We supply teaching, clinical and microbiology laboratories with consumables for liquid samples, dilutions and cultures.
We need a disposable, clear, rimless glass culture tube of the 13 x 100 mm class, used once and binned.

1. Volume is 20 million a year. This is a cheap product, and cost weighs heavily in every choice.
2. Length must be 98.5 to 101.5 mm, to suit existing racks and trays.
3. Every part of the tube must pass our 13.2 mm ring gauge. Racks have round holes of 13.2 to 14 mm, 60 mm deep to a flat floor. A hand or a rack always holds the tube.
4. It must hold at least 6.5 ml with the top 20 mm left free.
5. An empty tube may weigh 7 g at most, because freight and glass waste are charged by weight.
6. Pipettes up to 8.8 mm across must enter freely. Our soft plugs fit clear mouths of 10.5 to 12 mm, and our loose caps fit mouths 12.2 to 13.2 mm across the outside.
7. A plug may be pushed 8 mm in, airtight, above a sample that leaves 20 mm free.
8. Vortex mixers have a rubber cup. The tube sits about 3 mm deep in it and is pressed down with 5 N. Liquid must swirl freely, sediment must gather in the middle, and no corner may hold residue.
9. It must bear -50 to +125 °C, and steam at 121 °C for 15 minutes, open or loosely capped.
10. It must resist water, ethanol and bleach, with nothing else in contact with the sample.
11. The mouth must not cut gloves.
12. The maker is a scientific glass shop with automatic flame-working machines. There is no labour for finishing tubes by hand, and outside diameters vary by up to 2% either way.

# The design

**What the brief really loads**

The weight to carry is tiny. The tube and its fullest sample weigh about 13.7 g, or 0.13 N. The plug sets the highest steady pressure: pushed 8 mm into 20 mm of trapped air, it leaves 12 mm, so the pressure rises by 8/12 of an atmosphere, about 0.67 bar. The mixer presses on the bottom with 5 N. Heat, handling knocks and the flame work will decide more than any of these.

The diameter is the tight requirement. The ring is 13.2 mm, the tube can come out 2% large, and the mouth has to pass too. Capacity and mass then limit the wall from the inside.

**One piece, from tubing**

Nothing in the brief calls for a second piece. Caps, plugs and racks already exist, and a coating or joint would only add something that touches the sample. The tube is one piece of glass.

It could be pressed in a mould or made from drawn tubing. A pressed tube needs a tapered core. Half a degree over the 94 mm of straight wall adds 94 x tan 0.5° = 0.8 mm to the wall at the bottom. Starting from 0.7 mm at the mouth, that gives a tube of over 8 g, against a limit of 7 g. Drawn tubing has one diameter, one wall and no taper, and it suits the shop's machines. I take tubing.

**Which glass survives the steriliser**

Soda-lime glass is cheaper, but it expands nearly three times as much as borosilicate 3.3. If a surface is suddenly chilled by 100 K while the glass behind it stays hot, the tension is about E x expansion x 100 / (1 - Poisson's ratio). That is 70,000 x 0.000009 x 100 / 0.78 = 81 MPa for soda-lime, and 63,000 x 0.0000033 x 100 / 0.8 = 26 MPa for borosilicate 3.3. Real cooling in air is gentler, but the ratio remains. I choose clear borosilicate 3.3. It also resists water, ethanol and bleach. The price is a hotter flame than neutral borosilicate needs.

**Getting the mouth through a 13.2 mm ring**

A cut edge is sharp and holds small cracks that start chips. Grinding would add an operation to 20 million tubes and leave a matt edge. Melting the edge removes the cracks, and surface tension pulls the glass into a round bead.

The bead is 0.9 mm thick, centred on a 0.7 mm wall, so it stands 0.1 mm proud inside and outside. It runs into both faces through 1.5 mm radii, which leave no notch beneath it. It also leads in a plug or a cap.

The bead is the widest place, so it sets the tubing size. With 12.7 mm tubing it measures 12.9 mm, and 2% over that is 13.16 mm, which passes. With 12.8 mm tubing the bead would be 13.0 mm, and 13.26 mm at 2% over, which fails. A flared lip is out for the same reason.

**A wall between the scales and the bin**

With this outside diameter, 6.5 ml of sample allows a wall of about 1.1 mm. The 7 g limit is stricter and allows about 0.8 mm. Pressure asks for very little: at 0.7 mm the hoop stress is 0.067 x 5.65 / 0.7 = 0.54 MPa, against the 7 MPa or so commonly allowed in borosilicate 3.3.

Going down to 0.5 mm would therefore still hold the plug's pressure. But resistance to local bending, as in a knock against a rack, goes with the square of thickness, and 0.5 mm has only half that of 0.7 mm. I take 0.7 mm, which gives a bore of 11.3 mm and a mass of 6.0 g.

**A bottom that swirls, drains and finds the hole**

A flat bottom would let the tube stand, but nobody needs that, and a tube this slim would tip over at about 7 degrees. It would also put a corner where residue stays, and its edge would catch on a rack hole with only 0.25 mm of clearance a side. A hemisphere of 6.35 mm radius guides itself into the hole, seats in the mixer cup and gives the liquid a round path.

Inside, an even 0.7 mm shell would be the lightest form. But glass gathers at the centre when a flame closes a tube, and blowing it thin again takes time. I accept a floor 1.8 mm thick at the centre, dished to a 7 mm radius. It costs only about 0.07 ml against an even shell.

The flatter floor brings one danger. If it met the bore in a sharp corner, that corner would lie less than 0.5 mm from the outside of the dome. A 4 mm radius there brings the thinnest place back to 0.7 mm and removes the corner that would hold residue.

**Twenty million through the flame**

Running round the clock, the line has to finish a tube every 1.6 seconds, so the flame steps must work on a spinning part with no handwork. That asks for a shape that is round about one axis, with gentle changes of thickness.

The only bought item is the drawn tubing, 12.7 mm with a 0.7 mm wall. Nothing is assembled. The order of work is:

1. Cut the tubing into blanks long enough for two tubes.
2. Spin each blank and melt both ends into beads.
3. Part the blank in the middle with a sharp flame, which closes both halves.
4. Round the bottoms with a softer flame and a puff of air.
5. Anneal, so that little stress from the flame stays in the glass.
6. Inspect, gauge and pack.

**Check against the brief**

1. Volume and cost: not shown yet, and not costed. Before release the shop must confirm that its machines can finish a tube every 1.6 seconds, and price the tubing, flame work and gauging.
2. Length: met at 100 mm. Cutting and closing must share the 1.5 mm either way.
3. Ring and racks: met, at 13.16 mm over the largest bead. Only 0.04 mm is left, so every tube needs gauging.
4. Capacity: met, with 7.7 ml below the free 20 mm, and about 7.2 ml in a tube at the lower limits of diameter and length.
5. Mass: met at 6.0 g, and about 6.3 g at the upper limits.
6. Pipettes, plugs and caps: met. The clear mouth is 11.1 mm, or 10.8 to 11.4 mm with the scatter, which leaves at least 1 mm around the pipette. Outside, the mouth is 12.6 to 13.16 mm.
7. Plug: the air pressure is met at 0.54 MPa. The plug's own squeeze on the mouth adds tension, and the bottom takes the push on the plug if the tube stands in a rack; both are to be tested.
8. Mixer: the shape is met. Seated 3 mm deep, the dome spreads 5 N over about 91 mm², or 0.055 MPa, less than the plug's air pressure. Repeated mixing is to be tested.
9. Temperature and steam: to be tested on annealed tubes, including frozen samples, because ice can press on the wall.
10. Chemicals: met by the glass, with no coating or glue. Hydrofluoric acid and hot strong alkali attack it.
11. Mouth: met by the round bead, with no cut edge left.
12. Maker: met, as every shaping step is flame work on a spinning part, with no hand finishing. The 2% scatter is counted in 3 to 6.

The thin wall has its limits. The tube has no centrifuge rating, must not be sterilised with a plug in, and isn't a vessel for a gas or vacuum line.

design.py (build123d, millimetres) builds the pieces and their assembly, and ends with product, the parts list, where each made piece names the folder of its shop programs. Its other words: bodies: what moves as one, the first standing still; order: each copy with the way it comes from, and how far; stands: false if it is held, hung or bolted down; tube: a soft hose that may be pinched shut; yearly: how many are made in a year; spec: the ratings, loads, sizes and flows of such a product.

FILE: design.py
"""Rimless culture tube, 13 x 100 mm: one piece of clear borosilicate glass."""

from math import pi, sqrt

from build123d import *


TUBE_D = 12.7  # standard 13x100 tube (12.2 to 13), 12.9 over the bead: 2% over size, both pass a 13.2 hole
LENGTH = 100
WALL = 0.7  # leaves a bore of 11.3, which holds 9.7 ml to the brim
BEAD_D = 0.9  # fire-polished mouth: a round bead centred on the wall, the lead-in for a plug or slip cap
BEAD_BLEND_R = 1.5
FLOOR = 1.8  # glass gathers at the centre of the flame-closed bottom
FLOOR_R = 7  # the floor is flatter than the dome outside
FLOOR_BLEND_R = 4

LEAN = 45
GRIP = 20  # fingers pinch the wall this far below the mouth
HEADSPACE = 20  # air left above the fullest working fill, 7.7 ml
RACK_DEPTH = 60  # travel into a rack
PLUG_DEPTH = 8  # travel of a plug into the mouth
CUP_DEPTH = 3  # travel into a mixer's cup
POUR_ANGLE = 120
EMPTY_N = 0.06  # weight of the glass
FILLED_N = 0.135  # with the working fill of water

TUBE_R = TUBE_D / 2
BORE_R = TUBE_R - WALL
BEAD_Z = LENGTH - BEAD_D / 2
FLOOR_EDGE_Z = FLOOR + FLOOR_R - sqrt(FLOOR_R**2 - BORE_R**2)
HELD = Pos(0, 0, TUBE_R) * Rot(0, LEAN, 0) * Pos(0, 0, -TUBE_R)
PINCH = {"from": 0, "grip": "Tube-1", "at": list((HELD * Pos(0, -TUBE_R, LENGTH - GRIP)).position)}


def make_tube():
    """Stands along Z, with the tip of the dome at the origin."""
    with BuildPart() as tube:
        with BuildSketch(Plane.XZ) as section:
            # Hemispherical bottom, straight wall and dished floor
            with BuildLine():
                dome = RadiusArc((0, 0), (TUBE_R, TUBE_R), -TUBE_R)
                wall = Polyline(dome @ 1, (TUBE_R, BEAD_Z), (BORE_R, BEAD_Z), (BORE_R, FLOOR_EDGE_Z))
                floor = RadiusArc(wall @ 1, (0, FLOOR), FLOOR_R)
                Line(floor @ 1, dome @ 0)
            make_face()
            fillet(section.vertices().sort_by_distance(floor @ 0)[0], FLOOR_BLEND_R)

            # Bead at the mouth, blended into the wall inside and outside
            with Locations((TUBE_R - WALL / 2, BEAD_Z)):
                Circle(BEAD_D / 2)
            under_bead = section.vertices().filter_by_position(Axis.Y, BEAD_Z - BEAD_D, BEAD_Z - BEAD_D / 4)
            fillet(under_bead, BEAD_BLEND_R)
        revolve(axis=Axis.Z)
    return tube.part


def trapped_bar(depth):
    """Pressure over the room's when a sealing plug is this deep in a filled tube."""
    return depth / (HEADSPACE - depth)


def back_force(depth):
    """Newtons with which that air pushes the plug out."""
    return round(trapped_bar(depth) / 10 * pi * BORE_R**2, 1)


PLUGGED_BAR = round(trapped_bar(PLUG_DEPTH), 2)


if __name__ == "__main__":
    assembly = Compound(children=[
        HELD * make_tube(),  # Tube-1
    ])

product = {
    "name": "Rimless glass culture tube 13 x 100 mm",
    "yearly": 20_000_000,
    "pieces": {
        "Tube": {"folder": "tube", "material": "borosilicate glass 3.3", "finish": "clear"},
    },
    "bodies": {"tube": ["Tube-1"]},
    "order": [{"put": ["Tube-1"]}],
    "stands": False,
    "spec": {
        "grams": 6,
        "mates": [["Tube-1", "13x100"]],
        "wetted": ["Tube-1"],
        # Autoclaved open or loosely capped, never sealed
        "meets": ["water", "ethanol", "bleach", "autoclave"],
        "range_c": [-50, 125],
        # The highest pressure in use is the air under a plug pushed home; it is no vessel for a gas line
        "bar": PLUGGED_BAR,
        "loads": [{"in": "Tube-1", "bar": PLUGGED_BAR}],
        # Tray, rack, plug, mixer and beaker are the user's own ware.
        "acts": [
            {"act": "lift", "mate": "tray", "to": LENGTH, **PINCH, "by": ["weight"],
             "curve": [[0, EMPTY_N], [LENGTH, EMPTY_N]], "source": "worked"},
            {"act": "tube into hole", "mate": "13x100 hole", "to": RACK_DEPTH, **PINCH,
             "by": ["weight", "dome on the rack floor"],
             "curve": [[0, -EMPTY_N], [RACK_DEPTH - 0.2, -0.04], [RACK_DEPTH, 1]], "source": "worked"},
            {"act": "tube from hole", "mate": "13x100 hole", "to": RACK_DEPTH, **PINCH,
             "by": ["weight", "wall rubbing in the hole"],
             "curve": [[0, 0.2], [RACK_DEPTH, FILLED_N]], "source": "worked"},
            # On and off, one hand holds the tube at the pinch and the other moves the cap
            {"act": "push cap on", "mate": "13 mm plug cap", "to": PLUG_DEPTH, **PINCH,
             "by": ["plug squeezed by bead and bore", "back pressure"],
             "curve": [[depth, plug + back_force(depth)]
                       for depth, plug in [(0, 0), (2, 12), (PLUG_DEPTH - 0.5, 18), (PLUG_DEPTH, 25)]],
             "source": "usual values for the plug, back pressure worked"},
            {"act": "press into mixer", "mate": "vortex mixer cup", "to": CUP_DEPTH, **PINCH,
             "by": ["dome on the rubber cup"],
             "curve": [[0, 0], [CUP_DEPTH, 5]], "source": "usual values"},
            {"act": "pull cap off", "mate": "13 mm plug cap", "to": PLUG_DEPTH, **PINCH,
             "by": ["plug rubbing in the bore", "back pressure"],
             "curve": [[0, 0], *([out, plug - back_force(PLUG_DEPTH - out)]
                                 for out, plug in [(0.5, 18), (PLUG_DEPTH - 2, 12), (PLUG_DEPTH, 0)])],
             "source": "usual values for the plug, back pressure worked"},
            # Degrees from upright against N mm about the fingers; it empties between 75 and 90
            # The beaker only takes the liquid and doesn't touch the tube
            {"act": "pour", "mate": "beaker", "to": POUR_ANGLE, **PINCH, "by": ["weight"],
             "curve": [[0, 0], [45, 3.3], [75, 4.6], [90, 1.8], [POUR_ANGLE, 1.6]], "source": "worked"},
        ],
    },
}
